**Kick-off: left robot hand that feels touch and heat**

Our manipulation research group needs a five-fingered left hand for a robot arm. It will use the hand in its own experiments on telling objects apart by grip and by warmth, and supply partner labs. Plan for 40 hands a year.

**What it must do**
- Sense at ten places: the five tips, under the four finger roots and on the ball of the thumb. Each reports contact pressure, the object's thermal conductivity, the object's temperature and the ambient temperature. A sensing face may be 12 mm square at most.
- Curl each finger on its own, spread the fingers, and swing and curl the thumb.
- Bring the thumb's sensing face flat against those of the index and middle fingertips.
- Hold balls of 50 to 65 mm with all five tips.
- Carry 1 kg in a whole-hand grip, and press with 11 N at any fingertip.
- Close an empty finger in 1.5 s.
- Keep its grip when power fails.

**Limits**
- 220 mm from mounting face to longest fingertip; palm housing 105 mm wide, thumb excluded; 0.7 kg.
- 12 V supply, about 28 W with everything running.
- Dry indoor laboratory. No cables along the outside of the digits.

**What it fits**
- Arm face to ISO 9409-1-50-4-M6: four M6 on a 50 mm circle, 31.5 H7 recess, 6 mm dowel. The finished hand must go on and off in one piece.
- CAN bus, and the arm's stop loop. An open loop must cut all motion but leave sensing alive.
- Researchers must reach the electronics with hand tools.

**Who makes it**
A small precision-machining workshop. It has no thin-film deposition, and its usual small milling cutter is 1/8 inch. Assembly and wiring are bench work.

# The design

## What 11 N at a fingertip asks of a finger

The longest finger sets the drive. Its phalanges are 40 and 22.5 mm between joints, and the pad sits 15 mm beyond the last joint. If one drive curls all three joints, their levers add up. With the links described below, which turn the middle and end joints 1.23 and 1.17 times as fast as the knuckle, a straight finger gives 77.5 + 1.23 × 37.5 + 1.17 × 15 = 141 mm. So 11 N needs 11 × 0.141 = 1.55 N m at the knuckle. The payload is milder: 1 kg over five digits is 2 N each, or 0.28 N m.

## Seven drives for nineteen axes

A motor in every joint would give the most freedom. But nineteen 14 g gearmotors weigh 266 g, and at 31 mm they are too long for the 22.5 mm middle phalanx. A drive pack behind the wrist, pulling cords, would need room beyond the arm's standard face.

I put four linear servos and two gearmotors in the palm, and a third gearmotor in the thumb. Together they weigh 4 × 23 + 3 × 14 = 134 g. Each finger has one drive, one more spreads the fingers, one swings the thumb and one curls it. The middle finger does not spread; a dowel locks it.

## Screws for the fingers, worms for the rest

A 10 mm gearmotor with a 96:1 gearhead and a 22-tooth worm wheel gives 0.0018 × 96 × 0.72 × 22 × 0.4 = 1.09 N m at peak. That is short of 1.55, so it can't drive a finger. A 12 mm servo with a ball screw of 1 mm lead can, if friction in the joints leaves enough. With a 36:1 gear it would be rated at 212 N, which on the crank's 5.73 mm lever is 1.21 N m, or only 8.6 N at the straight middle fingertip. I gear it 50:1, for 212 × 50 / 36 = 294 N rated, and its driver holds it to 293 N. That is 1.68 N m, within the motor's rating; how long four of them can hold it in the closed palm without overheating is still to be worked out. The crank uses 9.7 of the 12 mm stroke for 90 degrees.

The worm is enough to swing the thumb and spread the fingers, but not yet to curl the thumb with 11 N. Swinging the thumb with 2 N at its pad takes 2 × 0.105 = 0.21 N m, against 0.55 rated. The spread wheel works 16 and 13 mm levers from 5 and 4 mm cranks, so 2 N sideways on each tip asks about 0.12 N m of it.

## Fingers with an open middle

Cords inside the finger would need tensioning at every joint. I use crossed links of 1.52 mm stainless steel instead: one from the finger base to the middle phalanx, one from the first phalanx to the tip. Two light springs in each finger keep the play on the side that a grip loads.

A through-pin at each joint would block the wires. Each joint therefore has two hardened 3 mm stub pins in bronze bushes, with a 6.4 mm channel between them, and the wires cross close to the axis. At peak, with the finger straight, the knuckle carries the rod's 293 N plus about 217 N from the link. That is 255 N a pin, at 1.5 mm from the cheek, or 150 MPa in bending.

A heel on each tongue meets a dowel when the finger is straight. A push of 11 N on the open pad then loads the knuckle's dowel with 11 × 77.5 / 4.5 = 190 N, and the servo with nothing.

Phalanges and bases are 7075 aluminium. The round phalanges are turned, then milled from four sides; most inside corners suit the 1/8 inch cutter, but the dowel's track in each tongue, with a radius of 1.3 or 1.4 mm, needs a smaller one.

## Holding the finger roots from both sides

If a finger base hung on the palm frame alone, the rod's offset push would put about 2.4 N m into a 2 mm bush, over 1 kN at its edges. A second plate behind the fingers takes half the load, and each spread pin then sees about 150 N. The plate is laser cut from 2.28 mm aluminium and also carries two circuit boards. The palm frame is milled from 7075. Cradles on the palm foot back up the posts that take the servos' thrust.

## A thumb that swings, then curls

The thumb's carrier turns through 108 degrees between two frame flanges, in sealed 3 × 7 × 3 ball bearings. The plane in which the thumb curls is rolled 60 degrees, so that it comes up to the index and middle tips. Its gearmotor lies along the back of the first link and turns a nine-tooth sector; two links bend the other joints.

Its levers add up to about 130 mm, so the thumb presses with about 8 N at peak. In a pinch the control must hold the fingers down to that.

## Ten pads without thin films

Each pad has two 0.2 mm FR4 foils, with 4 mm of silver-filled silicone foam and 2 mm of solid silicone between them. Thin metal films are out of the workshop's reach, so each foil carries two small platinum elements, one heated and one cold. The outer foil feels the object. The inner one feels the foam, which conducts better when squeezed, and the ambient temperature. That makes twenty bridges and forty channels.

The outer foil's solder lands face inward, so an object touches no live copper. The palm pads stand on the frame, and the shells lift off over them.

## Shapes for forty hands

Shells, caps, pad carriers and clips are laser-sintered PA12, which needs no moulds and allows bosses, windows and wire ways in one piece. Links are laser cut with reamed eyes. Worms are hardened and ground; their bronze wheels are hobbed. Servos, gearmotors, bearings, bushes, dowels and screws are bought.

## Wires, assembly and access

Five fine wires leave each pad and run inside the digit or the palm to a bridge board under the back cover. A motor board lies next to it, and a terminal board in the wrist takes 12 V, CAN and the stop loop. Its switch cuts only the drives' supply.

Pads are made first, then each finger from the tip down. Palm motors go into the frame, then fingers, servos, back plate, thumb, wrist, boards and shells. Four screws open the back cover. To take out a finger, the back plate and its servo are released. The middle finger's locking dowel, or the spread-link studs of the other three, must also be pressed out, which is a bench job.

## Check against the brief

The changes called for below are not yet in the model: it still has the thumb's present roll, link ratios, tip pad slant, gear and worm pair.

- **Ten places, four quantities:** provided, on 10 mm faces; accuracy to be tested.
- **Separate finger curl, spread, thumb swing and curl:** met.
- **Thumb face flat on index and middle faces:** missed. The pads meet at their edges, as in a tip pinch. Before release, the thumb's roll, the ratios of its links and the slant of its tip pad must be worked out anew until the faces lie flat, which may narrow the range of balls it holds.
- **Balls of 50 to 65 mm:** to be tested; I estimate 45 to 75 mm.
- **1 kg:** to be tested. Bearing the weight takes 0.28 of 1.68 N m a finger, but a grip that relies on friction needs more, and the thumb's 8 N may limit it; that grip must be worked out first.
- **11 N at any fingertip:** missed by the thumb, which gives about 8 N at peak. The straight middle finger gives 1.68 / 0.141 = 11.9 N rated, but friction in its joints and links could use up the 8% to spare, so 11 N isn't shown there either. That friction must be worked out; if it takes too much, the finger needs a stronger servo, and knuckle pins that bear its force. The servo's force is worked out from motor and gearing, so the bench must confirm it. Before release, the thumb needs a lower gear and a stronger worm pair that give 11 × 0.13 = 1.43 N m at peak without more current.
- **Closing in 1.5 s:** not yet shown for the fingers. 9.75 mm at 7.33 mm/s is 1.33 s at the motor's free speed; start-up, drag and the return springs must be added, and the whole timed on the bench. The thumb, at 14,000 motor turns a minute, curls its 90 degrees in 2.3 s, and with the lower gear in 2.3 × 1.43 / 1.09 = 3 s. The group must say whether it counts as a finger here; if so, its drive must be chosen anew.
- **Grip without power:** the servos have power-off brakes, but the worms' 5 degree lead locks only with friction above tan 5° × cos 20° = 0.08, which grease may not leave. Before release, the hold of the thumb and the spread must be worked out with their gearheads' drag, or their motors given brakes; to be tested under vibration.
- **Length:** met, 195.5 of 220 mm.
- **Palm width:** met, under 97 of 105 mm.
- **Mass:** estimated at 0.55 to 0.6 kg; to be weighed.
- **Power:** met to the nearest watt, 12 × 2.35 = 28.2 W.
- **Arm face:** met. Four M6 × 12 go in from the side and take a 10 mm ring spanner.
- **CAN and stop loop:** provided; to be tested.
- **No outside cables, access to electronics:** met; the terminal board is reached from below, with the hand off the arm.

Weak spots: the thumb has no slip clutch, so a knock goes into its sector's teeth. This stays open until it gets a clutch, or a sum shows that the teeth bear the knock. The joints are unsealed, which suits a dry laboratory only. One shell screw's counterbore opens into the index pad's window, because there is no room to move it.

design.py (build123d, millimetres) builds the pieces and their assembly, and ends with product, the parts list, where each made piece names the folder of its shop programs. Its other words: bodies: what moves as one, the first standing still; joins: how the copies of a body hold; joints: a tree, each at 0 in the pose drawn; stops: copies that meet at the end of a range; loops: pins that close a linkage; couples: gears, screws, belts and cables; springs: their two ends; order: each copy with the way it comes from, and how far; show: about six seconds of the product at work; stands: false if it is held, hung or bolted down; mounted: what a wall, door or bench holds; part_of: the larger machine; yearly: how many are made in a year; spec: the ratings, loads, sizes and flows of such a product; drives: what moves each axis; tools: tool points with their payload; harnesses: wires and cables with their ends, holds and runs, cut to length; tolerances: datums, sizes and fits that matter, by piece. Part 1 of 4:

FILE: design.py
"""Five-finger left hand with ten quadruple tactile pads: nineteen axes, seven drives.

A digit's pieces are built with x across, y toward the back of the hand and z along the digit, from their own hinge.
Machine screws, nuts and motor noses go in with threadlocker, and dowels with retaining compound; worm pairs and link eyes are greased.
"""

import functools
import math
from collections import defaultdict, namedtuple

from build123d import *


# ---------------------------------------------------------------- fits and stock
PRESS, RUN, END_PLAY, CLEAR, LEAD_IN, RUN_OUT = 0.02, 0.04, 0.1, 0.3, 0.3, 0.9
CORNER = 1.7  # what a 1/8 inch cutter leaves
PITCH = {1.6: 0.35, 2: 0.4, 2.5: 0.45, 3: 0.5}
CLEARANCE = {1.6: 1.8, 2: 2.4, 2.5: 2.9, 3: 3.4}
COUNTERBORE = {2: 4.3, 2.5: 5, 3: 6}

# ---------------------------------------------------------------- hinges: a tongue in a fork, open in the middle for the wires
PIN_D, PIN_HEAD_D, PIN_HEAD_T, PIN_RECESS_D = 3, 5, 0.5, 6.8
BUSH_D, BUSH_L, BUSH_FLANGE_D, BUSH_FLANGE_T = 4, 2, 6, 0.4
DOWEL_D, ANCHOR_D, OVERSIZE = 2, 2.5, 0.01  # stock press-fit dowels, in both cheeks; the thicker one spans a wide fork
DOWEL_SEAT, ANCHOR_SEAT, DOWEL_RUN, ANCHOR_RUN = (d + fit for fit in (0, 0.03) for d in (DOWEL_D, ANCHOR_D))
CHEEK, CHANNEL, CHANNEL_FLOOR = 2.3, 6.4, -4.5
TONGUE, WIDE_TONGUE, HUB_R = 10.4, 13.4, 3.2
GAP, WIDE_GAP = (t + 2 * (BUSH_FLANGE_T + END_PLAY) for t in (TONGUE, WIDE_TONGUE))
FORK, WIDE_FORK = GAP + 2 * CHEEK, WIDE_GAP + 2 * CHEEK
SHOULDER, FLEXION = 7.3, 90
RELIEF_R, WIDE_RELIEF_R, STOP_R = 1.3, 1.4, 0.6  # the dowel's track in a tongue, and the heel that ends it

# ---------------------------------------------------------------- links; pins are (radius, degrees from the back toward the tip)
ANCHOR, TAIL, CRANK = (4.5, 210), (4.5, -60), (7, -35)
LOBE_R, CRANK_LOBE_R = 2.3, 2.6
LINK_T, LINK_W, LINK_EYE_R, SLEEVE_EYE_R, SLEEVE_D = 1.52, 3, 2.2, 2.5, 3
SPRING_D, SPRING_WIRE, SPRING_COILS, SPRING_FREE = 2.2, 0.35, 41, 14.4  # a return spring beside each finger link keeps all play on the side of a grip

# ---------------------------------------------------------------- fingers
Finger = namedtuple("Finger", "x z splay first pivot_x rod")  # spread axis, splay, first phalanx; push rod's rear pivot and length
FINGERS = {"index": Finger(-37, 91, -15, 34, -27.5, 69), "middle": Finger(-12.5, 95, 0, 40, -10, 72),
           "ring": Finger(11, 92, 5, 34, 12, 69), "little": Finger(34, 79.5, 18, 30, 27.5, 57)}
KNUCKLE, MIDDLE_L, TIP_L = 14, 22.5, 24
SHAFT_D, KNOB_R, FLARE_D, FLARE_END = 14.4, 9, 21, 8.5
SPOT_D, SPOT_AT, SLIT_W, SLIT_AT, SLIT_DEPTH = 6.5, 18.5, 1.8, 13, 1.5
BASE_FRONT, BASE_BACK, BASE_CHEEK_R, BASE_BAND, LUG_R = (-7, -4.5), (9.6, 11.6), 8, (2, 6), 4.5
RING_LINK_ARM, LITTLE_ARM, LONG_ARM = 4.5, 13, 16  # holes in the spread lever
TANG_Y, TANG_W, TANG_END, CAP_SCREW_AT = (0.8, 3.8), 7, 18, 14.5
CAP_D, CAP_FLAT, TIP_PAD_AT, CAP_SCREW_SEAT = 15, -4, 15, 5.2
CUSHION_W, CUSHION_H, CUSHION_T = 18, 9.5, 5

# ---------------------------------------------------------------- thumb
THUMB_AT, THUMB_SWING, THUMB_OFFSET, OPPOSITION = (-16, -21.7, 57), 38, 14, (-28, 80)
THUMB_ROLL = 60  # so that it curls up to the index and middle fingertips
THUMB_L, THUMB_REST = (35.5, 33.5, 38), (-7, 3, -7)  # its three links, and their angles with the thumb open
THUMB_ANCHOR, THUMB_TAIL, THUMB_LINK_X, THUMB_BASE_FLEXION = (6.1, 189), (4, -65), -1.5, 55
CARRIER_R, CARRIER_FRONT, CARRIER_BACK, CARRIER_ENDS, CARRIER_WAY, CARRIER_KEY = 7, 4.5, -2.5, (-9, 7.5), 6, 4.6
CARRIER_SPIGOT_D, CARRIER_SEAT_L, CARRIER_THREAD, CARRIER_THREAD_L, CARRIER_NOSE_W, DRIVER_SLOT = 5, 2.5, 2.5, 3.3, 4.5, (0.8, 0.6)
KEY_POSITION = 0.02  # the key's seats in carrier and wheel, from the spigot and the bore; the spigot's play takes up both
THUMB_BODY_Y, THUMB_FLOOR, THUMB_FORK_FLOOR, BARREL_R, BARREL_END, SPOT_FACE_D = (-6, 5), 3.8, 8.3, 6.3, -0.5, 2.5
THUMB_SHAFT_D, THUMB_TIP_W, THUMB_TIP_Y, THUMB_PAD_AT = 15, 20, (-4.5, 8), 22
THUMB_CUSHION, THUMB_CUSHION_T, THUMB_CUSHION_BACK = (20.6, 22.5), 2.2, 2
BALL_TURN, BALL_BASE = -45, 5
BALL_D, BALL_AT, BALL_H, BALL_FLAT_D, HEEL_D, HEEL_AT = 21, 15, 8.2, 15, 15, 4.5
THUMB_KNOB_D, THUMB_KNOB_H = 11, 3.5

# ---------------------------------------------------------------- drives
MOTOR_D, GEARHEAD_L, CAN_L, ENCODER_L, MOTOR_BACKSET = 10, 13, 16, 2, 8.5
MOTOR_L = GEARHEAD_L + CAN_L + ENCODER_L
NOSE_D, NOSE_PITCH, NOSE_L, MOTOR_SHAFT_D, MOTOR_FLATS, MOTOR_SHAFT_L = 5.5, 0.5, 2, 2.5, 2, 6  # the gearhead's M5.5 x 0.5 nose and its shaft
MODULE, TEETH, WHEEL_W, BACKLASH, PRESSURE_ANGLE = 0.7, 22, 4.5, 0.07, 20
GASH_D = 22  # a wheel is gashed with this hob, which leaves its root; one of the worm's own size hollows its flanks
WORM_PITCH_D, WORM_L, WORM_COLLAR_D, WORM_WALL = 8, 7, 4.8, 4.8
WORM_LEAD, WORM_D, WORM_ROOT_D = math.pi * MODULE, WORM_PITCH_D + 2 * MODULE, WORM_PITCH_D - 2.5 * MODULE
WORM_ROOT_W = WORM_LEAD / 2 - 2.5 * MODULE * math.tan(math.radians(PRESSURE_ANGLE))
SHIM_D, SHIM_T, NUT_ROOM = 5, 1, 4.2  # a worm pushes on its bush's flange, and pulls by a shim that a nut clamps to its shoulder
NUT_D, NUT_FLATS, NUT_T, NUT_AT = 2.5, 5, 1.25, WORM_WALL + BUSH_L + SHIM_T  # ISO 4035 M2.5
WORM_END, WORM_THREAD_L, JOURNAL_D, JOURNAL_END = NUT_AT + NUT_T + 0.5, SHIM_T - RUN_OUT + NUT_T + 0.5, NOSE_D - NOSE_PITCH, -5.8
WORM_SOCKET, WORM_SOCKET_L, WORM_PILOT_L = (MOTOR_FLATS + 0.05, MOTOR_SHAFT_D + 0.1, 0.4), 3.6, 5.5  # it floats on the shaft's flats
WORM_BEARING_L, WORM_BEARING_BAND, WORM_BEARING_NECK_D, LOCK_SPOT = MOTOR_BACKSET - WORM_L / 2 - 0.2, 2.9, 7.4, (1.7, 0.8)
NOSE_TAP_L, SET_SCREW_AT = NOSE_L + 1.5 * NOSE_PITCH, THUMB_L[0] - MOTOR_BACKSET + WORM_BEARING_BAND / 2
HELIX, WHEEL_D, CENTRES = math.degrees(math.atan(MODULE / WORM_PITCH_D)), MODULE * (TEETH + 2), (MODULE * TEETH + WORM_PITCH_D) / 2
THUMB_CHANNEL = WIDE_TONGUE - 2 * BUSH_L
THUMB_WHEEL_X = (THUMB_CHANNEL - WHEEL_W) / 2
THUMB_WHEEL_STEP = LINK_T / 2 + CLEAR - THUMB_WHEEL_X
THUMB_SECTOR = [gap * 360 / TEETH for gap in (-7.5, 1.5)]  # the thumb's wheel keeps only the nine teeth that meet the worm
GUARD_T, GUARD_R, THUMB_GUARD_FROM, GUARD_SADDLE = 0.8, WHEEL_D / 2 + 1.2, 12, 3
WORM_Y, OPPOSITION_Z = THUMB_AT[1] + CENTRES, THUMB_AT[2] + CARRIER_ENDS[1] + WHEEL_W / 2
SPREAD_AT, SPREAD_HUB_D, SPREAD_CRANKS = (21.5, 52.9), 13.6, {"little": (4, 156), "index": (5, 263)}
SPREAD, SPREAD_STOP_L = (-2.5, 36), 2  # the wheel's travel, ended by a dowel that stands in a slot of the frame
SPREAD_Z, SPREAD_HUB_TOP = SPREAD_AT[1] - CENTRES, BASE_FRONT[1] - WORM_Y
WHEEL_BED_R, WHEEL_BED_Y, WHEEL_LAND_D = WHEEL_D / 2 + 0.6, -13, 9.5  # the wheel's bed in the frame, and the land that it runs on
AXLE_D, AXLE_HEAD_D, AXLE_HEAD_T = 3.5, 4.2, 0.8
BEARING_D, BEARING_W, BEARING_RIM_D, BEARING_RIM_T = 7, 3, 8.1, 0.8  # flanged ball bearing F683
BEARING_SEAT = BEARING_D - 0.01  # N7
SERVO_D, SERVO_BODY, SERVO_NOSE_D, SERVO_NOSE, SERVO_ROD_D, SERVO_ROD = 12, (5.5, 39), 6, 49, 4, (34.5, 50.5)
ROD_THREAD, ROD_THREAD_L, ROD_SPARE = 2.5, 3.5, 1  # a finger takes 10 of the 12 mm stroke
PIVOT_Y, REAR_BALL, FRONT_BALL = 4.5, (6, 4.4, 4.4), (4.6, CHANNEL - 2 * END_PLAY, 2.9)  # balls: diameter, width and boss
STRAP_X, STRAP_T, STRAP_W, STRAP_SPAN, STRAP_NIP = 3, 0.46, 4.6, 20, 0.25  # a leaf spring across the spread's gearhead
KEY_X, KEY_BOSS_R, KEY_BOSS_Y = SPREAD_AT[0] - MOTOR_BACKSET + WORM_BEARING_BAND / 2, 2.2, -17  # the set screw that takes its torque
EAR_T, EAR_SPAN, EAR_END = 1.3, 15, 9.7  # the block that carries the opposition's gearmotor

# ---------------------------------------------------------------- palm frame
FRAME_Y, NEST_FRONT, LUG_FRONT = (-12.5, -7.5), -16, -7.5 - CHEEK
BOSS_Y = WORM_Y + MOTOR_D / 2 - STRAP_NIP  # screwed down onto its bosses, the strap presses with 25 to 130 N; the mesh lifts with 13
LUG_W, LUG_TOP, SHELL_EDGE = 22.5, 5.5, -4.8
VALLEYS = [(23.5, 87.5, -2), (-0.7, 93, -2), (-24.7, 92, -2)]  # between the fingers' lugs
FLANGE_R, FLANGE_PLAY, DUST_CAP_T, DUST_CAP_ROOM = 5.5, 0.4, 0.9, 1.4
WALL_HALF, BED_SPARE = 3.2, 4.8  # the wall for a worm's bush, and the room in which its motor slides home
UPPER_FLANGE = OPPOSITION_Z + WHEEL_W / 2 + FLANGE_PLAY
LOWER_FLANGE = THUMB_AT[2] + CARRIER_ENDS[0] - FLANGE_PLAY
FLANGE_T = BEARING_W + BEARING_RIM_T
BACK_Y, BACK_T, RAIL_X, RAIL_W = 12.1, 2.28, 28.5, 5
PILLAR_D, PILLAR_BOSS_D, PILLAR_SPIGOT, PILLARS = 5, 5.8, (4, 1), [(-23.5, 87), (-1, 88), (19.5, 82.5)]

# ---------------------------------------------------------------- shells; a crown is its apex (x, y, z), its radius and that of its edges
SKIN_SIDES = [(26, -38, 38), (58, -41.3, 41.5), (98, -48, 49)]  # z, left, right
PALM_CROWN, BACK_CROWN = ((0, -19.6, 50), 300, 8), ((0, 22.5, 56), 400, 12)
THENAR_CROWN, HYPOTHENAR_CROWN, STRIP_CROWN = ((-21, -22, 52), 170, 9), ((19, -22.8, 46), 130, 9), ((0, -20.4, 50), 300, 8)
WALL, SPLIT_Y, SEAM, COLLAR, SHELL_BOSS_R = 1.6, -8, 0.4, 2.5, 3.2
BEVEL_Y, BEVEL = -18.5, 35  # the edges of the raised plates
PALM_SEAM = [(-1, 100), (-2, 87), (-5, 73.5), (-1.5, 66, 12), (-2, 54, 30), (-8.5, 34.5), (-1, 34.5), (-1, 20)]
THENAR_EDGE = [(-43, 84.5), (-21, 84.5, 6), (-9, 76.5, 10)]
HYPOTHENAR_EDGE = [(50, 34.5), (50, 90), (26, 85), (21.5, 76), (5, 55.5, 10), (-0.4, 34.5)]
STRIP_EDGE = [(-12, 33.5), (-1, 33.5), (4.8, 57, 10), (5.5, 73, 3), (-12, 65)]
OPENING_AT, OPENING_R, THUMB_GATE = (-22.5, 59.5), 17.5, (39.5, 68.5)
THENAR_DIMPLE = [(-37, 42), (-33, 33, 3.5), (-25, 46)]
SHELL_SCREWS = {"Thenar shell": [(-18, 31.8), (-37.8, 71.3)], "Ulnar shell": [(7.5, 31.8), (33.5, 57.3), (32, 47.5)]}
SHELL_SEAT, SEAM_RIB = -14.2, (-6.3, 0.5, 44, 77)
SCREW_GAP = 2.6  # the thenar's upper counterbore opens into the index pad's window
COVER_SCREWS = [(s * x, z) for s in (-1, 1) for x, z in ((RAIL_X, 31.3), (34.2, 65))]
COVER_SEAT = 17.2

# ---------------------------------------------------------------- wrist; its face is ISO 9409-1-50-4-M6
WRIST_D, WRIST_TOP_D, WRIST_T, WRIST_PCD, WRIST_PILOT_D, WRIST_PILOT_T = 63, 67, 5.6, 50, 31.5, 3
WRIST_FLAT, WRIST_SLOT, WRIST_SLOT_END = -26, 19.2, 13
BOLT_HOLE, SPANNER_R = 6.6, 8  # four ISO 4017 M6 x 12 go in from the side, under the finished palm, and take a 10 mm ring spanner
FOOT_Z, FOOT_W, FOOT_FRONT, FOOT_EDGE = (23.3, 28.3), 76, -18.5, 26
ARM_IN, ARM_W, FOOT_LUG_IN, FOOT_LUG_END = 30.5, 19, 22.5, 14.8
ARM_SCREW_Y, ARM_SCREW_Z, ARM_SOLE_X, ARM_DOWELS, DOWEL_STAND = 4.5, 19.3, 26.5, (24.5, 29), 3
CRADLE_W, CRADLE_Y, PLUG_WAY = 5, (-3, 1), (13.5, 4.4)
HOOD_R, HOOD_TOP, HOOD_Y, SOCKET_WINDOW = 25.5, 9.6, (-35, 21), (17.5, 4.7)
HOOD_ARCH = (20, 3.4, 0.7)  # the sunk arch round the socket's window: width, rim over it, depth
HOOD_SCREWS, HOOD_SEAT, TIE_TUNNEL = [(-4.5, 17.5), (4.5, 17.5)], 7.2, (-31, -27.8, 6.7, 8)
HOOD_DOWELS, HOOD_DOWEL_L = [(x, WRIST_FLAT, WRIST_T / 2) for x in (-12.5, 12.5)], 8  # they take the pull of the arm's cable beside its tie
HOOD_SOCKET_D, HOOD_SLOT_L, TIE_BRIDGE = DOWEL_D + 2 * END_PLAY, 3, 10  # one dowel locates the hood, the other lies in a slot; the tunnel's roof
POST_D, POST_BORE, POST_Y, POST_SLIT, POST_SPIGOT = 7.5, 4.6, 7, 2, 1.5
STAY_T, STAY_WING = 5, [(15.5, 7), (14, 11), (7, 15.5), (4.5, 13.5)]

# ---------------------------------------------------------------- pads and boards
PAD, FOIL_T, CORE_T, SOLID_T, SEAT, SEAT_DEPTH = 10, 0.2, 4, 2, 10.2, 0.5
PAD_T = CORE_T + SOLID_T + 2 * FOIL_T
HOT_R, COLD_R = 1, 2.9
ELEMENT_POCKET = (2.8, 1.4, 0.6)
LAND_PITCH, LANDS_AT, LAND_NOTCH, TAIL_SLOT = 0.8, (4.2, 3.1), (5, 2.4), (5.6, 4.4)  # a foil's five lands, on its outer and inner face, and the room for their wires
BUNDLE_D, THUMB_BUNDLE_D, CLIP_L = 1.7, 2.4, 3.5  # five and ten wires
BUNDLE_X, THUMB_CLIP = (CHANNEL - BUNDLE_D) / 2, ((THUMB_BUNDLE_D - GAP) / 2, -1.5, 10)
MOTOR_LEAD_D, LEAD_CLIP_W, LEAD_CLIP_AT, LEAD_HOLES = 1.9, 3.3, (1.25, 0, 3), {"turn": 2.1, "grip": -1.3}  # six wires, and their grip under the thumb's motor
WINDOW_CLIP_W, WINDOW_HOLES = 4.4, {"pads": (THUMB_BUNDLE_D, 2), "motor": (MOTOR_LEAD_D, 5)}  # diameter, and depth under the window's top
PALM_WAY_D, PALM_WAY_BORE, PALM_WAY_X, LINER_T, THUMB_WINDOW_TOP = 4, 2.5, 5, 0.5, THUMB_AT[2] + 1.5
PALM_PAD_AT = {"index": -10.4, "middle": -10.4, "ring": -10.4, "little": -12.2}
PAD_SEATS = {"Pad seat": (FRAME_Y[0], 7), "Low pad seat": (NEST_FRONT, 5.5)}  # the face that it stands on, and its height
PAD_SEAT_W, PAD_SEAT_R, PAD_SEAT_OF = SEAT + 1.6, 1, {name: "Low pad seat" if name == "little" else "Pad seat" for name in FINGERS}
TAIL_SIDE = {"index": 1, "middle": 1, "ring": -1, "little": -1}
BOARD_T, BOARD_W, BOARD_HOLE = 1, 62, 2.2
MOTOR_BOARD_Z, BRIDGE_BOARD_Z, BRIDGE_NOTCH = (34.5, 54), (58, 79), (13, 71.5)
BOARD_SCREWS = {"Motor board": [(x * RAIL_X, z) for x in (-1, 1) for z in (37.3, 51.2)],
                "Bridge board": [(-RAIL_X, 60.8), (-RAIL_X, 76.2), (RAIL_X, 60.8), (RAIL_X, 69.2)]}
TERMINAL_W, TERMINAL_Y, TERMINAL_SCREWS, TERMINAL_PILOT = 18, (-31.5, -1), [(-3, -21), (3, -10.5)], 1.25
Socket = namedtuple("Socket", "ref x z turn")  # JST SH; turn 0 opens toward the fingers, 180 toward the wrist
SOCKETS = {"index pads": Socket("J1", -18.5, 73, 0), "middle pads": Socket("J2", -4.5, 73, 0), "ring pads": Socket("J3", 9.5, 73, 0),
           "little pads": Socket("J4", 18.5, 66, 180), "thumb pads": Socket("J5", -15, 66, 180), "bridge link": Socket("J6", -1.5, 66, 180),
           "supply": Socket("J1", 0, 41, 180), "index servo": Socket("J2", -21.5, 41, 180), "middle servo": Socket("J3", -12.5, 41, 180),
           "ring servo": Socket("J4", 12.5, 41, 180), "little servo": Socket("J5", 21.5, 41, 180), "thumb motor": Socket("J6", -20.5, 47.8, 0),
           "spread motor": Socket("J7", 1, 47.8, 0), "opposition motor": Socket("J8", 20.5, 47.8, 0), "motor link": Socket("J9", -11, 47.8, 0)}

X, Y, Z = Vector(1, 0, 0), Vector(0, 1, 0), Vector(0, 0, 1)
ADD, CUT, KEEP = Mode.ADD, Mode.SUBTRACT, Mode.INTERSECT
SIDES, FAR = (-1, 1), 120


# ================================================================ places worked out from the sizes
def polar(radius, angle, u=0, v=0):
    return u + radius * math.cos(math.radians(angle)), v + radius * math.sin(math.radians(angle))


def point(place, x=0, y=0, z=0):
    return (place * Pos(x, y, z)).position


def way(place, direction):
    return point(place, *direction) - place.position


def aim(at, along, across=None):
    """The place at a point whose z runs along a direction."""
    return Plane(origin=at, z_dir=along, x_dir=across).location


def link_length(span, anchor, tail, rest=(0, 0)):
    return math.dist(polar(anchor[0], anchor[1] - rest[0]), polar(tail[0], tail[1] + rest[1], 0, span))


def rear_pivot(name):
    eye, finger = point(ROOT[name], 0, *polar(*CRANK, 0, KNUCKLE)), FINGERS[name]
    return Vector(finger.pivot_x, PIVOT_Y, eye.Z - math.sqrt(finger.rod ** 2 - (eye.X - finger.pivot_x) ** 2 - (eye.Y - PIVOT_Y) ** 2))


def on_palm(name, across, along):
    """x and z of a point beside a finger's spread axis."""
    at = point(ROOT[name], across, 0, along)
    return at.X, at.Z


ROOT = {name: Pos(f.x, 0, f.z) * Rot(0, f.splay, 0) for name, f in FINGERS.items()}
SPREAD_LINKS = {"index": (polar(*SPREAD_CRANKS["index"], *SPREAD_AT), on_palm("index", 0, -LONG_ARM)),
                "little": (polar(*SPREAD_CRANKS["little"], *SPREAD_AT), on_palm("little", 0, -LITTLE_ARM)),
                "ring": (on_palm("little", 0, -RING_LINK_ARM), on_palm("ring", 0, -LONG_ARM))}
STRAP_ENDS = [(STRAP_X, SPREAD_Z + s * STRAP_SPAN / 2) for s in SIDES]
EAR_SCREWS = [(THUMB_AT[0] + MOTOR_BACKSET - WORM_BEARING_L / 2, OPPOSITION_Z + s * EAR_SPAN / 2) for s in SIDES]
SPRING_X, SPRING_L = (LINK_T + CHANNEL) / 4, MIDDLE_L - SLEEVE_D
SPRING_PIN = polar(*TAIL, 0, -SPRING_L - (SLEEVE_D + DOWEL_D) / 2)  # y and z from the middle joint
BOARD_Y, FOOT_SCREW_Z = BACK_Y + BACK_T, sum(FOOT_Z) / 2
FRAME_SCREWS, FRAME_DOWELS = [(x, -8.8) for x in (-14, -3.5, 19.5)], [(s * 31.2, -10) for s in SIDES]
WRIST_BOLTS = [polar(WRIST_PCD / 2, 45 + 90 * k) for k in range(4)]
BACK_SCREWS = [(-20, FOOT_SCREW_Z), (20, FOOT_SCREW_Z)]

Tap = namedtuple("Tap", "at along size depth blind")
TAPS = {
    "Palm frame": [Tap(Vector(x, BOSS_Y, z), -Y, 2.5, BOSS_Y - FRAME_Y[0], False) for x, z in PILLARS]
    + [Tap(Vector(rear_pivot(n).X, BOSS_Y, rear_pivot(n).Z), -Y, 3, BOSS_Y - FRAME_Y[0], False) for n in FINGERS]
    + [Tap(Vector(x, BOSS_Y, z), -Y, 2, 5.2, True) for x, z in STRAP_ENDS]
    + [Tap(Vector(x, FRAME_Y[1], z), -Y, 2, FRAME_Y[1] - FRAME_Y[0], False) for x, z in EAR_SCREWS]
    + [Tap(Vector(KEY_X, KEY_BOSS_Y, SPREAD_Z), Y, 1.6, WORM_Y - MOTOR_D / 2 - KEY_BOSS_Y, False)]
    + [Tap(Vector(x, FRAME_Y[0], z), Y, 2, 5, z < SPREAD_Z) for screws in SHELL_SCREWS.values() for x, z in screws]
    + [Tap(Vector(x, y, FOOT_Z[1]), Z, 2.5, 5, True) for x, y in FRAME_SCREWS],
    "Palm foot": [Tap(Vector(s * ARM_IN, t * ARM_SCREW_Y, ARM_SCREW_Z), -s * X, 3, ARM_IN - FOOT_LUG_IN, False) for s in SIDES for t in SIDES]
    + [Tap(Vector(x, BACK_Y, z), -Y, 2.5, 6.5, True) for x, z in BACK_SCREWS],
    "Wrist arm": [Tap(Vector(ARM_SOLE_X, s * ARM_SCREW_Y, WRIST_T), Z, 3, 7.4, False) for s in SIDES],
    "Wrist flange": [Tap(Vector(x, y, WRIST_T), -Z, 2, WRIST_T, False) for x, y in HOOD_SCREWS],
    "Back frame": [Tap(Vector(x, -z, BACK_T), -Z, 2, BACK_T, False) for x, z in COVER_SCREWS + sum(BOARD_SCREWS.values(), [])],
    "Thumb carrier": [Tap(Vector(CARRIER_ENDS[0] + CARRIER_SEAT_L, 0, 0), X, CARRIER_THREAD, 4.2, False),
                      Tap(Vector(CARRIER_ENDS[1] + WHEEL_W - CARRIER_SEAT_L, 0, 0), -X, CARRIER_THREAD, 4.2, True)],
    "Tip core": [Tap(Vector(0, TANG_Y[1], CAP_SCREW_AT), -Y, 2, TANG_Y[1] - TANG_Y[0], False)],
    "Thumb body": [Tap(Vector(THUMB_WHEEL_X - MOTOR_D / 2 - 2, CENTRES, SET_SCREW_AT), X, 1.6, 2.2, False)],
}


# ================================================================ sketches and features
def belt(*stops):
    """The outline that a taut belt takes, anticlockwise, round (u, v, radius); a negative radius is hollow, none is a corner."""
    stops = [(Vector(*s[:2]), s[2] if len(s) > 2 else 0) for s in stops]
    spans = []
    for (a, ra), (b, rb) in zip(stops, stops[1:] + stops[:1]):
        lean = math.degrees(math.acos(max(-1, min(1, (ra - rb) / (b - a).length))))
        out = (b - a).normalized().rotate(Axis.Z, -round(lean, 4))
        spans.append((a + out * ra, b + out * rb, out.rotate(Axis.Z, 90)))
    with BuildSketch(mode=Mode.PRIVATE) as sketch:
        with BuildLine():
            for (start, end, heading), (onward, _, _) in zip(spans, spans[1:] + spans[:1]):
                if (end - start).length > 1e-5:
                    Line(start, end)
                if (onward - end).length > 1e-5:
                    TangentArc(end, onward, tangent=heading)
        make_face()
    return sketch.sketch


def outline(*corners, r=0):
    """A polygon through (u, v) or (u, v, fillet radius)."""
    if sum(a[0] * b[1] - a[1] * b[0] for a, b in zip(corners, corners[1:] + corners[:1])) < 0:
        corners = corners[::-1]
    stops = []
    for before, corner, after in zip(corners[-1:] + corners[:-1], corners, corners[1:] + corners[:1]):
        at, radius = Vector(*corner[:2]), corner[2] if len(corner) > 2 else r
        back, on = (Vector(*before[:2]) - at).normalized(), (Vector(*after[:2]) - at).normalized()
        centre = at + (back + on).normalized() * radius / math.sin(math.radians(back.get_angle(on)) / 2) if radius else at
        stops.append((centre.X, centre.Y, math.copysign(radius, on.cross(back).Z)))
    return belt(*stops)


def rect(u0, u1, v0, v1, r=0):
    return outline((u0, v0), (u1, v0), (u1, v1), (u0, v1), r=r)


def band(width, v0, v1, r=0):
    return rect(-width / 2, width / 2, v0, v1, r)


def disc(u, v, radius):
    with BuildSketch(mode=Mode.PRIVATE) as sketch:
        with Locations((u, v)):
            Circle(radius)
    return sketch.sketch


def along_x(sketch, x0, x1, mode=ADD):
    """Extrudes a sketch drawn in (y, z)."""
    extrude(Plane.YZ.offset(x0) * sketch, x1 - x0, dir=X, mode=mode)


def along_y(sketch, y0, y1, mode=ADD):
    """Extrudes a sketch drawn in (x, z)."""
    extrude(Plane.XZ.offset(-y0) * sketch, y1 - y0, dir=Y, mode=mode)


def along_z(sketch, z0, z1, mode=ADD, place=Location()):
    """Extrudes a sketch drawn in (x, y)."""
    extrude(place * Pos(0, 0, z0) * sketch, z1 - z0, dir=way(place, Z), mode=mode)


def turned(sketch, mode=ADD, place=Location()):
    """Revolves a sketch drawn in (radius, z)."""
    revolve(place * (Plane.XZ * sketch), Axis(place.position, way(place, Z)), mode=mode)


def bore(at, along, d, depth, lead=0):
    """A hole from a face, with its lead-in chamfer."""
    mouth = [(d / 2 + lead, 0), (d / 2, lead)] if lead else [(d / 2, 0)]
    turned(outline((0, 0), *mouth, (d / 2, depth), (0, depth)), CUT, aim(at, along))


def tap_holes(piece):
    for tap in TAPS[piece]:
        bore(tap.at, tap.along, tap.size, tap.depth)
        if tap.blind:
            bore(tap.at, tap.along, tap.size - PITCH[tap.size], tap.depth + 2 * PITCH[tap.size])


def bush_seats(width, z=0):
    for s in SIDES:
        bore((s * width / 2, 0, z), -s * X, BUSH_D, width / 2, LEAD_IN)


def pin_seats(width, z):
    for s in SIDES:
        bore((s * width / 2, 0, z), -s * X, PIN_D, width / 2, LEAD_IN)


def cross_hole(pin, z=0, d=DOWEL_SEAT):
    along_x(disc(*polar(*pin, 0, z), d / 2), -FAR, FAR, CUT)


def dowel_socket(at, along=Z, d=DOWEL_RUN, depth=DOWEL_STAND):
    """A blind reamed hole; as it comes, it slips over a standing dowel."""
    bore(at, along, d, depth + CLEAR, LEAD_IN)
    bore(at, along, DOWEL_D - 0.2, depth + 3 * CLEAR)


def arc_slot(radius, start, sweep, width):
    with BuildSketch(mode=Mode.PRIVATE) as slot:
        with BuildLine(mode=Mode.PRIVATE):
            path = CenterArc((0, 0), radius, start, sweep)
        SlotArc(path, width)
    return slot.sketch


def pad_seat(place, depth):
    """The pocket that locates a pad, and the slot for its wires."""
    along_z(band(SEAT, -SEAT / 2, SEAT / 2), 0, PAD_T, CUT, place)
    along_z(band(TAIL_SLOT[0], -(PAD + TAIL_SLOT[1]) / 2, -(PAD - TAIL_SLOT[1]) / 2), -depth, PAD_T, CUT, place)


# ================================================================ fingers
RELIEF = polar(ANCHOR[0], ANCHOR[1] - FLEXION)  # where the anchor dowel lies in a fully bent tongue
WEB = RELIEF[1] + RELIEF_R + 0.4
TIP_PAD = Pos(0, CAP_FLAT + SEAT_DEPTH, TIP_PAD_AT) * Rot(90, 0, 0)


def dowel_track(dowel, r, rest=0):
    """Where a fork's dowel travels round a tongue: from the relief, fully bent, past the hub to the heel that stops the open joint, at the angle rest."""
    radius, angle = ANCHOR[0], ANCHOR[1] - rest
    stop = angle - math.degrees((r - (dowel + PRESS) / 2) / radius)
    return [(*polar(radius, angle - FLEXION), -r), (0, 0, radius - r), (*polar(radius, stop), -r), (*polar(r + STOP_R, stop + 75, *polar(radius, stop)), STOP_R)]


def tongue(pin, lobe_r, half, track):
    """A tongue from the side: the track, and the lobe for a dowel."""
    return belt(*track, (*polar(*pin), lobe_r), (half, 6), (half, FAR), (-half, FAR), (-half, WEB + track[0][1] - RELIEF[1]))


def phalanx_profile(length, d, flare):
    """The turned blank of a phalanx as (radius, z), or (radius, z, radius of the arc that ends there): shaft and ball end."""
    neck, end = math.sqrt(KNOB_R ** 2 - d ** 2 / 4), math.sqrt(KNOB_R ** 2 - SHOULDER ** 2)
    root = [(d / 2, FLARE_END), (FLARE_D / 2, 2), (FLARE_D / 2, -FLARE_END)] if flare else [(d / 2, -SHOULDER)]
    return [(end, length + SHOULDER), (d / 2, length - neck, KNOB_R), *root]


def lathe_sketch(profile):
    with BuildSketch(mode=Mode.PRIVATE) as sketch:
        with BuildLine():
            corners = [(0, profile[0][1]), *profile, (0, profile[-1][1])]
            for a, b in zip(corners, corners[1:] + corners[:1]):
                RadiusArc(a[:2], b[:2], b[2]) if len(b) > 2 else Line(a[:2], b)
        make_face()
    return sketch.sketch


def make_phalanx_blank(length, d, flare):
    with BuildPart() as blank:
        turned(lathe_sketch(phalanx_profile(length, d, flare)), place=Rot(0, 0, 90))
    return blank.part


def phalanx(length, d, width, pin, lobe_r, rest=(0, 0)):
    """What all round phalanges share: tongue, open channel, flats and holes of the fork. rest: the open angles of its joint and the next."""
    dowel = (ANCHOR_D, WIDE_RELIEF_R) if width == WIDE_TONGUE else (DOWEL_D, RELIEF_R)
    with BuildPart() as bone:
        add(make_phalanx_blank(length, d, width == WIDE_TONGUE))
        along_x(tongue(pin, lobe_r, d / 2 + 0.6, dowel_track(*dowel, rest[0])), -FAR, FAR, KEEP)
        for s in SIDES:
            along_y(rect(s * width / 2, s * FAR, -FAR, SHOULDER if width == TONGUE else FLARE_END + 0.5), -FAR, FAR, CUT)
            along_y(rect(s * FORK / 2, s * FAR, 0, FAR), -FAR, FAR, CUT)
        along_y(band(CHANNEL, -FAR, FAR), CHANNEL_FLOOR, FAR, CUT)
        along_y(band(CHANNEL, -FAR, max(WEB + 2, 0.22 * length), CHANNEL / 2 - 0.2), -FAR, FAR, CUT)
        bush_seats(width)
        cross_hole(pin)
        pin_seats(FORK, length)
        cross_hole((ANCHOR[0], ANCHOR[1] + rest[1]), length)
    return bone.part


def short_fork(length):
    """The fork for a tip: the web runs on under the tip's lobes."""
    along_y(band(GAP, length - WEB, FAR, CORNER), -FAR, FAR, CUT)
    along_y(band(GAP, length - SHOULDER - 0.5, FAR, CORNER), -3.6, FAR, CUT)


def make_first_phalanx(length):
    gap_end = length - FLARE_END
    with BuildPart() as first:
        add(phalanx(length, SHAFT_D, WIDE_TONGUE, CRANK, CRANK_LOBE_R))
        along_y(band(GAP, gap_end, FAR, 3), -FAR, FAR, CUT)
        along_x(outline((CHANNEL_FLOOR - 0.2, gap_end + 1), (-9, gap_end + 1), (-9, gap_end - 5.5)), -FAR, FAR, CUT)  # scoop
        shift = min(0, length - 36) * 0.6
        bore((0, -SHAFT_D / 2 + 1.3, SPOT_AT + shift), -Y, SPOT_D, 2)
        along_x(rect(-9, -SHAFT_D / 2 + SLIT_DEPTH, SLIT_AT + shift - SLIT_W / 2, SLIT_AT + shift + SLIT_W / 2), -FAR, FAR, CUT)
        along_x(disc(SPRING_PIN[0], length + SPRING_PIN[1], DOWEL_SEAT / 2), -FAR, FAR, CUT)  # a return spring hooks on this dowel
    return first.part


def make_middle_phalanx():
    with BuildPart() as middle:
        add(phalanx(MIDDLE_L, SHAFT_D, TONGUE, TAIL, LOBE_R))
        short_fork(MIDDLE_L)
    return middle.part


def make_tip_core():
    with BuildPart() as core:
        along_x(belt(*dowel_track(DOWEL_D, RELIEF_R), (*polar(*TAIL), LOBE_R), (TANG_Y[1], 4), (TANG_Y[1], TANG_END), (TANG_Y[0], TANG_END),
                     (TANG_Y[0] - CORNER, SHOULDER, -CORNER), (RELIEF[0] + RELIEF_R, 5)), -TONGUE / 2, TONGUE / 2)
        along_y(band(CHANNEL, -FAR, 4.2, CORNER), -FAR, FAR, CUT)
        for s in SIDES:
            along_y(outline((s * FAR, SHOULDER), (s * TANG_W / 2, SHOULDER, CORNER), (s * TANG_W / 2, TANG_END - 1),
                            (s * (TANG_W / 2 - 2), TANG_END + 1), (s * FAR, TANG_END + 1)), -FAR, FAR, CUT)
        bush_seats(TONGUE)
        cross_hole(TAIL)
        tap_holes("Tip core")
    return core.part


def tang_socket():
    """Room in a cap for the core's tang, the pad's wires and the screw."""
    along_y(outline((-TONGUE / 2 - 0.2, 0), (TONGUE / 2 + 0.2, 0), (TONGUE / 2 + 0.2, SHOULDER + 0.2), (TANG_W / 2 + 0.15, SHOULDER + 2),
                    (TANG_W / 2 + 0.15, TANG_END + CLEAR), (-TANG_W / 2 - 0.15, TANG_END + CLEAR), (-TANG_W / 2 - 0.15, SHOULDER + 2),
                    (-TONGUE / 2 - 0.2, SHOULDER + 0.2)), TANG_Y[0] - 0.25, TANG_Y[1], CUT)
    along_y(band(TAIL_SLOT[0], 0, TIP_PAD_AT - 3), -2.5, TANG_Y[0], CUT)
    bore((0, 0, CAP_SCREW_AT), Y, CLEARANCE[2], 10)
    bore((0, CAP_SCREW_SEAT, CAP_SCREW_AT), Y, COUNTERBORE[2], 10)


def make_tip_cap():
    with BuildPart() as cap:
        turned(outline((0, SHOULDER), (CAP_D / 2, SHOULDER), (CAP_D / 2, TIP_L, CAP_D / 2 - 0.25), (0, TIP_L)), place=Rot(0, 0, -90))
        along_y(band(FAR, 0, FAR), -FAR, CAP_FLAT, CUT)
        along_y(band(TONGUE, WEB, SHOULDER), CAP_FLAT, -2.5)  # lip over the hinge
        tang_socket()
        pad_seat(TIP_PAD, 4.3)
    return cap.part


def make_finger_base():
    low, high = BASE_BAND
    with BuildPart() as base:
        along_x(belt((BASE_FRONT[0], low), (BASE_BACK[1], low), (BASE_BACK[1], high), (0, KNUCKLE, BASE_CHEEK_R), (BASE_FRONT[0], high)),
                -WIDE_FORK / 2, WIDE_FORK / 2)
        along_x(rect(-FAR, FAR, high, FAR), -WIDE_GAP / 2, WIDE_GAP / 2, CUT)
        along_z(band(WIDE_GAP, BASE_FRONT[1], BASE_BACK[0], 2.5), -FAR, FAR, CUT)
        for wall in (BASE_FRONT, BASE_BACK):
            along_y(belt((0, 0, LUG_R), (LUG_R + CORNER, low - CORNER, -CORNER), (WIDE_GAP / 2, low), (WIDE_GAP / 2, high), (-WIDE_GAP / 2, high),
                         (-WIDE_GAP / 2, low), (-LUG_R - CORNER, low - CORNER, -CORNER)), *wall)
        along_y(belt((0, 0, LUG_R - 0.5), (0, -LONG_ARM, 2.5)), *BASE_FRONT)  # spread lever
        bore((0, BASE_FRONT[0], 0), Y, BUSH_D, 5, LEAD_IN)
        bore((0, BASE_BACK[1], 0), -Y, BUSH_D, 5, LEAD_IN)
        for arm in (RING_LINK_ARM, LITTLE_ARM, LONG_ARM):
            bore((0, BASE_FRONT[0], -arm), Y, DOWEL_SEAT, 5)
        pin_seats(WIDE_FORK, KNUCKLE)
        cross_hole(ANCHOR, KNUCKLE, ANCHOR_SEAT)
        cross_hole(CRANK, KNUCKLE, CLEARANCE[2])  # the crank dowel is pressed in through here
    return base.part


def make_wire_clip():
    """Stands on the channel's floor beside a link, and holds the wires to the wall."""
    with BuildPart() as clip:
        along_z(rect(LINK_T / 2 + 2 * END_PLAY, CHANNEL / 2, CHANNEL_FLOOR, 3.5, 0.3), -CLIP_L / 2, CLIP_L / 2)
        with Locations((BUNDLE_X + 0.15, 0)):
            Hole(BUNDLE_D / 2)
    return clip.part


def make_return_spring():
    """Its coils as fitted, pulling with 3 N open and 7 N bent. An eye of two turns at each end goes round a link's sleeve or a dowel."""
    with BuildPart() as spring:
        turned(rect(SPRING_D / 2 - SPRING_WIRE, SPRING_D / 2, 0, SPRING_L))
    return spring.part


def make_thumb_wire_clip():
    with BuildPart() as clip:
        along_z(rect(-GAP / 2, THUMB_LINK_X - LINK_T / 2 - CLEAR, -4, THUMB_FLOOR, 0.4), -CLIP_L / 2, CLIP_L / 2)
        with Locations((THUMB_CLIP[0] - 0.1, THUMB_CLIP[1])):
            Hole(THUMB_BUNDLE_D / 2)
    return clip.part


def make_lead_clip():
    """Glued under the thumb body's floor. The motor's lead goes in by one hole and back by the other, which points it across the base joint's axis."""
    half, lowest = LEAD_CLIP_W / 2, LEAD_HOLES["grip"]
    with BuildPart() as clip:
        along_z(belt((0, lowest, half), (half, THUMB_FLOOR), (-half, THUMB_FLOOR)), -CLIP_L / 2, CLIP_L / 2)
        for y in LEAD_HOLES.values():
            bore((0, y, -CLIP_L / 2), Z, MOTOR_LEAD_D, CLIP_L, LEAD_IN)
    return clip.part


def make_window_clip():
    """Hangs in the frame's window behind the thumb carrier, and grips both of the thumb's leads."""
    half, lowest = CLIP_L / 2, WINDOW_HOLES["motor"][1]
    with BuildPart() as clip:
        along_z(belt((0, -lowest, WINDOW_CLIP_W / 2), (WINDOW_CLIP_W / 2, 0), (-WINDOW_CLIP_W / 2, 0)), -half, half)
        along_z(band(WINDOW_CLIP_W, 0, 2.5), half - 1, half)  # a lip on the frame's back
        for d, depth in WINDOW_HOLES.values():
            bore((0, -depth, -half), Z, d, CLIP_L, LEAD_IN)
    return clip.part


def make_root_cushion():
    with BuildPart() as cushion:
        for height, share in ((0, 1), (0.45, 0.93), (0.8, 0.72), (1, 0.35)):
            with BuildSketch(Plane.XY.offset(height * CUSHION_T)):
                with Locations((0, SHELL_EDGE + 3)):
                    Ellipse(share * CUSHION_W / 2, share * (CUSHION_H - 3))
        loft()
        along_z(band(FAR, -FAR, SHELL_EDGE + CLEAR), -1, FAR, CUT)
        bore((0, 0, 0), Z, PIN_HEAD_D + CLEAR, PIN_HEAD_T + CLEAR)  # centres on the spread pin's head
    return cushion.part


# ================================================================ pins, links and spacers
def pin_profile(head_d, head_t, *steps):
    """A headed pin as (radius, z), its head above z = 0; steps are (diameter, length) from the head on."""
    corners, z = [(head_d / 2 - 0.2, head_t), (head_d / 2, head_t - 0.2), (head_d / 2, 0)], 0
    for d, length in steps:
        corners += [(d / 2, z), (d / 2, z - length)]
        z -= length
    return corners[:-1] + [(d / 2, z + LEAD_IN), (d / 2 - 0.15, z)]


PINS = {"Stub pin": (PIN_HEAD_D, PIN_HEAD_T, (PIN_D + PRESS, CHEEK), (PIN_D - RUN, BUSH_L + BUSH_FLANGE_T)),
        "Wheel stub pin": (PIN_HEAD_D, PIN_HEAD_T, (PIN_D + PRESS, CHEEK), (PIN_D - RUN, BUSH_L + BUSH_FLANGE_T + WHEEL_W - END_PLAY)),
        "Carrier pin": (AXLE_HEAD_D, 1.2, (PIN_D - 0.005, 5.8), (1.9, RUN_OUT), (CARRIER_THREAD, CARRIER_THREAD_L)),
        "Wheel axle": (AXLE_HEAD_D, AXLE_HEAD_T, (AXLE_D - RUN, SPREAD_HUB_TOP + WHEEL_W / 2 - AXLE_HEAD_T), (PIN_D + PRESS, 3.6)),
        "Link stud": (3.4, 0.6, (2.5 - RUN, LINK_T + 2 * END_PLAY), (DOWEL_SEAT + PRESS, 2.4))}


def make_pin(name):
    with BuildPart() as pin:
        turned(lathe_sketch(pin_profile(*PINS[name])))
    return pin.part


def make_carrier_pin():
    """A shoulder screw: it clamps a bearing's inner ring and spacer to the carrier."""
    (width, depth), top = DRIVER_SLOT, PINS["Carrier pin"][1]
    with BuildPart() as pin:
        add(make_pin("Carrier pin"))
        along_z(band(width, -FAR, FAR), top - depth, top, CUT)
    return pin.part


SLEEVES = {"Link sleeve": CHANNEL / 2 - END_PLAY, "Short link sleeve": THUMB_WHEEL_X - WHEEL_W / 2 - THUMB_LINK_X - END_PLAY}  # from the link's middle to the thin end


def sleeve_profile(name):
    end, foot, r = SLEEVES[name], END_PLAY - CHANNEL / 2, (SLEEVE_D - 0.03) / 2
    return [(r - 0.1, end), (r, end - LEAD_IN), (r, -LINK_T / 2), (r + CLEAR, -LINK_T / 2), (r + CLEAR, foot)]


def make_link_sleeve(name):
    with BuildPart() as sleeve:
        turned(lathe_sketch(sleeve_profile(name)))
        Hole(DOWEL_RUN / 2)
    return sleeve.part


def spigot(d, z, length):
    """A pilot with its lead-in, as (radius, z) from its end to the shoulder at z."""
    return [(d / 2 - LEAD_IN / 2, z + length), (d / 2, z + length - LEAD_IN), (d / 2, z)]


PILLAR_L, PIVOT_POST_D, PIVOT_POST_L, SPACER_L = BACK_Y - BOSS_Y, 7, PIVOT_Y - REAR_BALL[1] / 2 - BOSS_Y, FLANGE_T - BEARING_W + FLANGE_PLAY
SPACERS = {"Pillar": (2.7, [*spigot(PILLAR_SPIGOT[0] - RUN, PILLAR_L, PILLAR_SPIGOT[1] - END_PLAY), (PILLAR_D / 2, PILLAR_L), (PILLAR_D / 2, 0)]),  # bore and profile
           "Pivot post": (3.1, [(REAR_BALL[2] / 2, PIVOT_POST_L), (PIVOT_POST_D / 2, CRADLE_Y[1] - BOSS_Y), (PIVOT_POST_D / 2, 0)]),
           "Bearing spacer": (3.1, [(AXLE_HEAD_D / 2, SPACER_L), (AXLE_HEAD_D / 2, 0)])}


def make_spacer(name):
    d, profile = SPACERS[name]
    with BuildPart() as spacer:
        turned(lathe_sketch(profile))
        Hole(d / 2)
    return spacer.part


SLEEVED, STUDDED = ((SLEEVE_EYE_R, SLEEVE_D), (LINK_EYE_R, DOWEL_RUN)), ((2.3, 2.5),) * 2  # (eye radius, hole) at each end
ANCHORED = (SLEEVED[0], (SLEEVE_EYE_R, ANCHOR_RUN))
LINKS = {**{f"Knuckle link {n}": (link_length(n, ANCHOR, TAIL), ANCHORED) for n in (30, 34, 40)},
         "Tip link": (link_length(MIDDLE_L, ANCHOR, TAIL), SLEEVED),
         "Thumb base link": (link_length(THUMB_L[0], THUMB_ANCHOR, THUMB_TAIL, THUMB_REST[:2]), SLEEVED),
         "Thumb tip link": (link_length(THUMB_L[1], ANCHOR, TAIL, THUMB_REST[1:]), ANCHORED),
         **{f"{name.title()} spread link": (math.dist(*ends), STUDDED) for name, ends in SPREAD_LINKS.items()}}


def make_link(name):
    length, ((r0, d0), (r1, d1)) = LINKS[name]
    waist = LINK_W / 2 + 2
    a, b = math.sqrt((r0 + 2) ** 2 - waist ** 2), length - math.sqrt((r1 + 2) ** 2 - waist ** 2)
    with BuildPart() as link:
        along_z(belt((0, 0, r0), (a, -waist, -2), (b, -waist, -2), (length, 0, r1), (b, waist, -2), (a, waist, -2)), 0, LINK_T)
        bore((0, 0, 0), Z, d0, LINK_T)
        bore((length, 0, 0), Z, d1, LINK_T)
    return link.part


def make_motor_strap():
    with BuildPart() as strap:
        with BuildSketch():
            SlotCenterToCenter(STRAP_SPAN, STRAP_W)
            with GridLocations(STRAP_SPAN, 1, 2, 1):
                Circle(BOARD_HOLE / 2, mode=CUT)
        extrude(amount=STRAP_T)
    return strap.part


# ================================================================ worm pairs
def worm_profile(stock=0):
    """Thread, journal, thrust collar, crest and second journal; stock is left on the journals for grinding."""
    collar, far, near = WORM_WALL - BUSH_FLANGE_T - END_PLAY / 2, (PIN_D - RUN) / 2 + stock, (JOURNAL_D - RUN) / 2 + stock
    shoulder = WORM_END - WORM_THREAD_L - RUN_OUT
    return [*spigot(NUT_D, shoulder, WORM_END - shoulder), (far, shoulder), (far, collar), (WORM_COLLAR_D / 2, collar), (WORM_COLLAR_D / 2, WORM_L / 2),
            (WORM_D / 2, WORM_L / 2), (WORM_D / 2, -WORM_L / 2), (near, -WORM_L / 2), (near, JOURNAL_END + LEAD_IN), (near - LEAD_IN, JOURNAL_END)]

def make_worm():
    start, deep = -2 * WORM_LEAD, (WORM_D - WORM_ROOT_D) / 2 + 0.1
    root, mouth = WORM_ROOT_W / 2, WORM_ROOT_W / 2 + deep * math.tan(math.radians(PRESSURE_ANGLE))
    with BuildPart() as groove:
        with BuildLine() as path:
            Helix(WORM_LEAD, WORM_LEAD, WORM_PITCH_D / 2)
        with BuildSketch(Plane.XZ):
            add(outline((WORM_ROOT_D / 2, -root), (WORM_ROOT_D / 2 + deep, -mouth), (WORM_ROOT_D / 2 + deep, mouth), (WORM_ROOT_D / 2, root)))
        sweep(path=path.line, is_frenet=True)
    with BuildPart() as worm:
        turned(lathe_sketch(worm_profile()), place=Rot(0, 0, 100))
        for turn in range(4):
            add(Pos(0, 0, start + turn * WORM_LEAD) * groove.part, mode=CUT)
        bore((0, 0, JOURNAL_END), Z, WORM_SOCKET[0], WORM_PILOT_L)
        with BuildSketch(Plane.XY.offset(JOURNAL_END)):
            RectangleRounded(WORM_SOCKET[0] + 0.01, *WORM_SOCKET[1:])
        extrude(amount=WORM_SOCKET_L, mode=CUT)
    return worm.part


def worm_bearing_profile():
    r, band_end = MOTOR_D / 2, WORM_BEARING_BAND
    return [(WORM_BEARING_NECK_D / 2, WORM_BEARING_L), (WORM_BEARING_NECK_D / 2, band_end), (r - LEAD_IN / 2, band_end), (r, band_end - LEAD_IN / 2), (r, 0)]


def make_worm_bearing():
    """Screws onto the gearhead's nose and carries the worm's second journal, so that the gearhead's shaft gives torque only."""
    with BuildPart() as bearing:
        turned(lathe_sketch(worm_bearing_profile()), place=Rot(0, 0, 180))
        Hole(JOURNAL_D / 2)
        bore((0, 0, 0), Z, NOSE_D, NOSE_TAP_L)
        bore((MOTOR_D / 2 - LOCK_SPOT[1], 0, WORM_BEARING_BAND / 2), X, LOCK_SPOT[0], 2)
    return bearing.part


def make_worm_block():
    """A worm bearing with two ears. Screwed to the frame, it takes the gearmotor's torque and the mesh's push out of the open bed; x points to the wheel."""
    seat, half, front = WORM_Y - FRAME_Y[1], MOTOR_D / 2, WORM_BEARING_NECK_D / 2
    with BuildPart() as block:
        along_x(band(2 * half, 0, WORM_BEARING_L), seat, front)
        along_x(band(2 * EAR_END, 0, WORM_BEARING_L, 1.5), seat - EAR_T, seat)
        Hole(JOURNAL_D / 2)
        bore((0, 0, 0), Z, NOSE_D, NOSE_TAP_L)
        for s in SIDES:
            bore((seat, s * EAR_SPAN / 2, WORM_BEARING_L / 2), -X, BOARD_HOLE, EAR_T)
    return block.part


def throat(z, d=WORM_PITCH_D):
    """How far the worm, or a cutter of diameter d, falls away at z from the wheel's middle."""
    return math.hypot(d / 2, z) - d / 2


def tooth_section(z):
    """Involute teeth, one of them on +x; toward the faces they thicken as the worm falls away."""
    pitch_r, root_r, pressure = MODULE * TEETH / 2, MODULE * (TEETH / 2 - 1.25) + throat(z, GASH_D), math.radians(PRESSURE_ANGLE)

    def half_tooth(r):
        unrolled = [math.tan(a) - a for a in (pressure, math.acos(min(1, pitch_r * math.cos(pressure) / r)))]
        return math.degrees((WORM_LEAD / 2 + 2 * throat(z) * math.tan(pressure) - BACKLASH) / (2 * pitch_r) + unrolled[0] - unrolled[1])

    with BuildSketch(mode=Mode.PRIVATE) as teeth:
        with BuildLine():
            for tooth in range(TEETH):
                rise, fall = ([polar(r, 360 * tooth / TEETH + s * half_tooth(r)) for r in (root_r, pitch_r, WHEEL_D / 2)] for s in SIDES)
                ThreePointArc(*rise)
                Line(rise[2], fall[2])
                ThreePointArc(*fall[::-1])
                Line(fall[0], polar(root_r, 360 * (tooth + 1) / TEETH - half_tooth(root_r)))
        make_face()
    return teeth.face()


@functools.cache
def toothed_rim():
    """Throated teeth: they wrap the worm, and bear along a line across the whole face."""
    twist = math.degrees(math.tan(math.radians(HELIX)) / (MODULE * TEETH / 2))
    with BuildPart() as rim:
        loft([Pos(0, 0, z) * Rot(0, 0, z * twist) * tooth_section(z) for z in (-WHEEL_W / 2, 0, WHEEL_W / 2)])
    return rim.part


def make_spread_wheel():
    with BuildPart() as wheel:
        add(toothed_rim())
        along_z(disc(0, 0, SPREAD_HUB_D / 2), 0, SPREAD_HUB_TOP)
        with Locations((0, 0, SPREAD_HUB_TOP)):
            CounterBoreHole(AXLE_D / 2, AXLE_HEAD_D / 2 + 0.15, AXLE_HEAD_T + 2 * END_PLAY)
        with Locations(*(polar(r, -angle) for r, angle in SPREAD_CRANKS.values())):
            Hole(DOWEL_SEAT / 2)
    return wheel.part


def make_opposition_wheel():
    with BuildPart() as wheel:
        add(toothed_rim())
        Hole(CARRIER_SPIGOT_D / 2)
        with Locations((0, CARRIER_KEY)):
            Hole(DOWEL_SEAT / 2)
    return wheel.part


def make_thumb_wheel(toothed=True):
    (first, last), hub = THUMB_SECTOR, ANCHOR[0] - WIDE_RELIEF_R  # the anchor dowel travels round the hub
    aside = math.degrees(math.asin(CORNER / (hub + CORNER)))
    with BuildPart() as wheel:
        if toothed:
            add(toothed_rim())
        else:
            Cylinder(WHEEL_D / 2, WHEEL_W)
        Hole(PIN_D / 2)
        with Locations(polar(*THUMB_TAIL)):
            Hole(DOWEL_SEAT / 2)
        along_z(belt((0, 0, hub), (*polar(hub + CORNER, first - aside), -CORNER), polar(WHEEL_D, first), polar(WHEEL_D, (first + last) / 2), polar(WHEEL_D, last),
                     (*polar(hub + CORNER, last + aside), -CORNER)), -WHEEL_W, WHEEL_W, KEEP)
        along_z(outline((2.5, 12), (2.5, -2, CORNER), (-8, -12), (-12, -12), (-12, 12)), -WHEEL_W, THUMB_WHEEL_STEP, CUT)  # room for the tip link
    return wheel.part


# ================================================================ thumb
BALL = Rot(0, 0, BALL_TURN) * Pos(0, -BALL_BASE, 0) * Rot(90, 0, 0) * Rot(0, 0, 90)  # it sits astride a cheek of the body; x runs along the thumb
BALL_PAD = BALL * Pos(BALL_AT, 0, BALL_H - SEAT_DEPTH)
THUMB_PAD = Pos(0, THUMB_TIP_Y[0] - THUMB_CUSHION_T + SEAT_DEPTH, THUMB_PAD_AT) * Rot(90, 0, 0)


def make_thumb_carrier():
    """x is the opposition axis; the tongue is rolled about z."""
    with BuildPart() as lug:
        along_x(belt((-HUB_R, CARRIER_FRONT - 1), (HUB_R, CARRIER_FRONT - 1), (0, THUMB_OFFSET, HUB_R), (*polar(*THUMB_ANCHOR, 0, THUMB_OFFSET), LOBE_R),
                     (-HUB_R - CORNER, CARRIER_FRONT + CORNER + 0.5, -CORNER)), -TONGUE / 2, TONGUE / 2)
        along_y(band(CHANNEL, -FAR, FAR), -FAR, FAR, CUT)
        bush_seats(TONGUE, THUMB_OFFSET)
        cross_hole(THUMB_ANCHOR, THUMB_OFFSET)
    wall = [Vector(CENTRES - WALL_HALF, WORM_WALL + u).rotate(Axis.Z, -THUMB_SWING - OPPOSITION[0]) for u in (0, BUSH_L)]
    top = CARRIER_ENDS[1] + WHEEL_W
    with BuildPart() as carrier:
        along_x(belt((0, 0, CARRIER_R), (CARRIER_R, CARRIER_FRONT), (-CARRIER_R, CARRIER_FRONT)), *CARRIER_ENDS)
        along_x(belt((CARRIER_R - 1, 0), (CARRIER_R, 0), (CARRIER_R + CORNER, 0.7, -CORNER), *((at.X, at.Y) for at in wall), (CARRIER_R - 1, wall[1].Y)),
                CARRIER_ENDS[1] - CARRIER_NOSE_W, CARRIER_ENDS[1])  # a nose stops the open thumb on the frame
        along_z(band(FAR, -FAR, FAR), CARRIER_FRONT, FAR, CUT)
        along_x(disc(0, 0, (CARRIER_SPIGOT_D - RUN) / 2), CARRIER_ENDS[1], top)
        add(Rot(0, 0, THUMB_ROLL) * lug.part)
        bore((0, 0, CARRIER_FRONT), -Z, CARRIER_WAY, 2 * CARRIER_R)  # the wires cross the axis here
        along_y(band(CARRIER_WAY + 0.5, -FAR, CARRIER_BACK), -FAR, FAR, CUT)
        for end, s in zip((CARRIER_ENDS[0], top), SIDES):
            bore((end, 0, 0), -s * X, PIN_D, CARRIER_SEAT_L - 0.5, LEAD_IN)
            bore((end, 0, 0), -s * X, PIN_D - 0.2, CARRIER_SEAT_L)
        tap_holes("Thumb carrier")
        bore((CARRIER_ENDS[1], CARRIER_KEY, 0), -X, DOWEL_SEAT, CARRIER_ENDS[1] - CARRIER_ENDS[0])
    return carrier.part
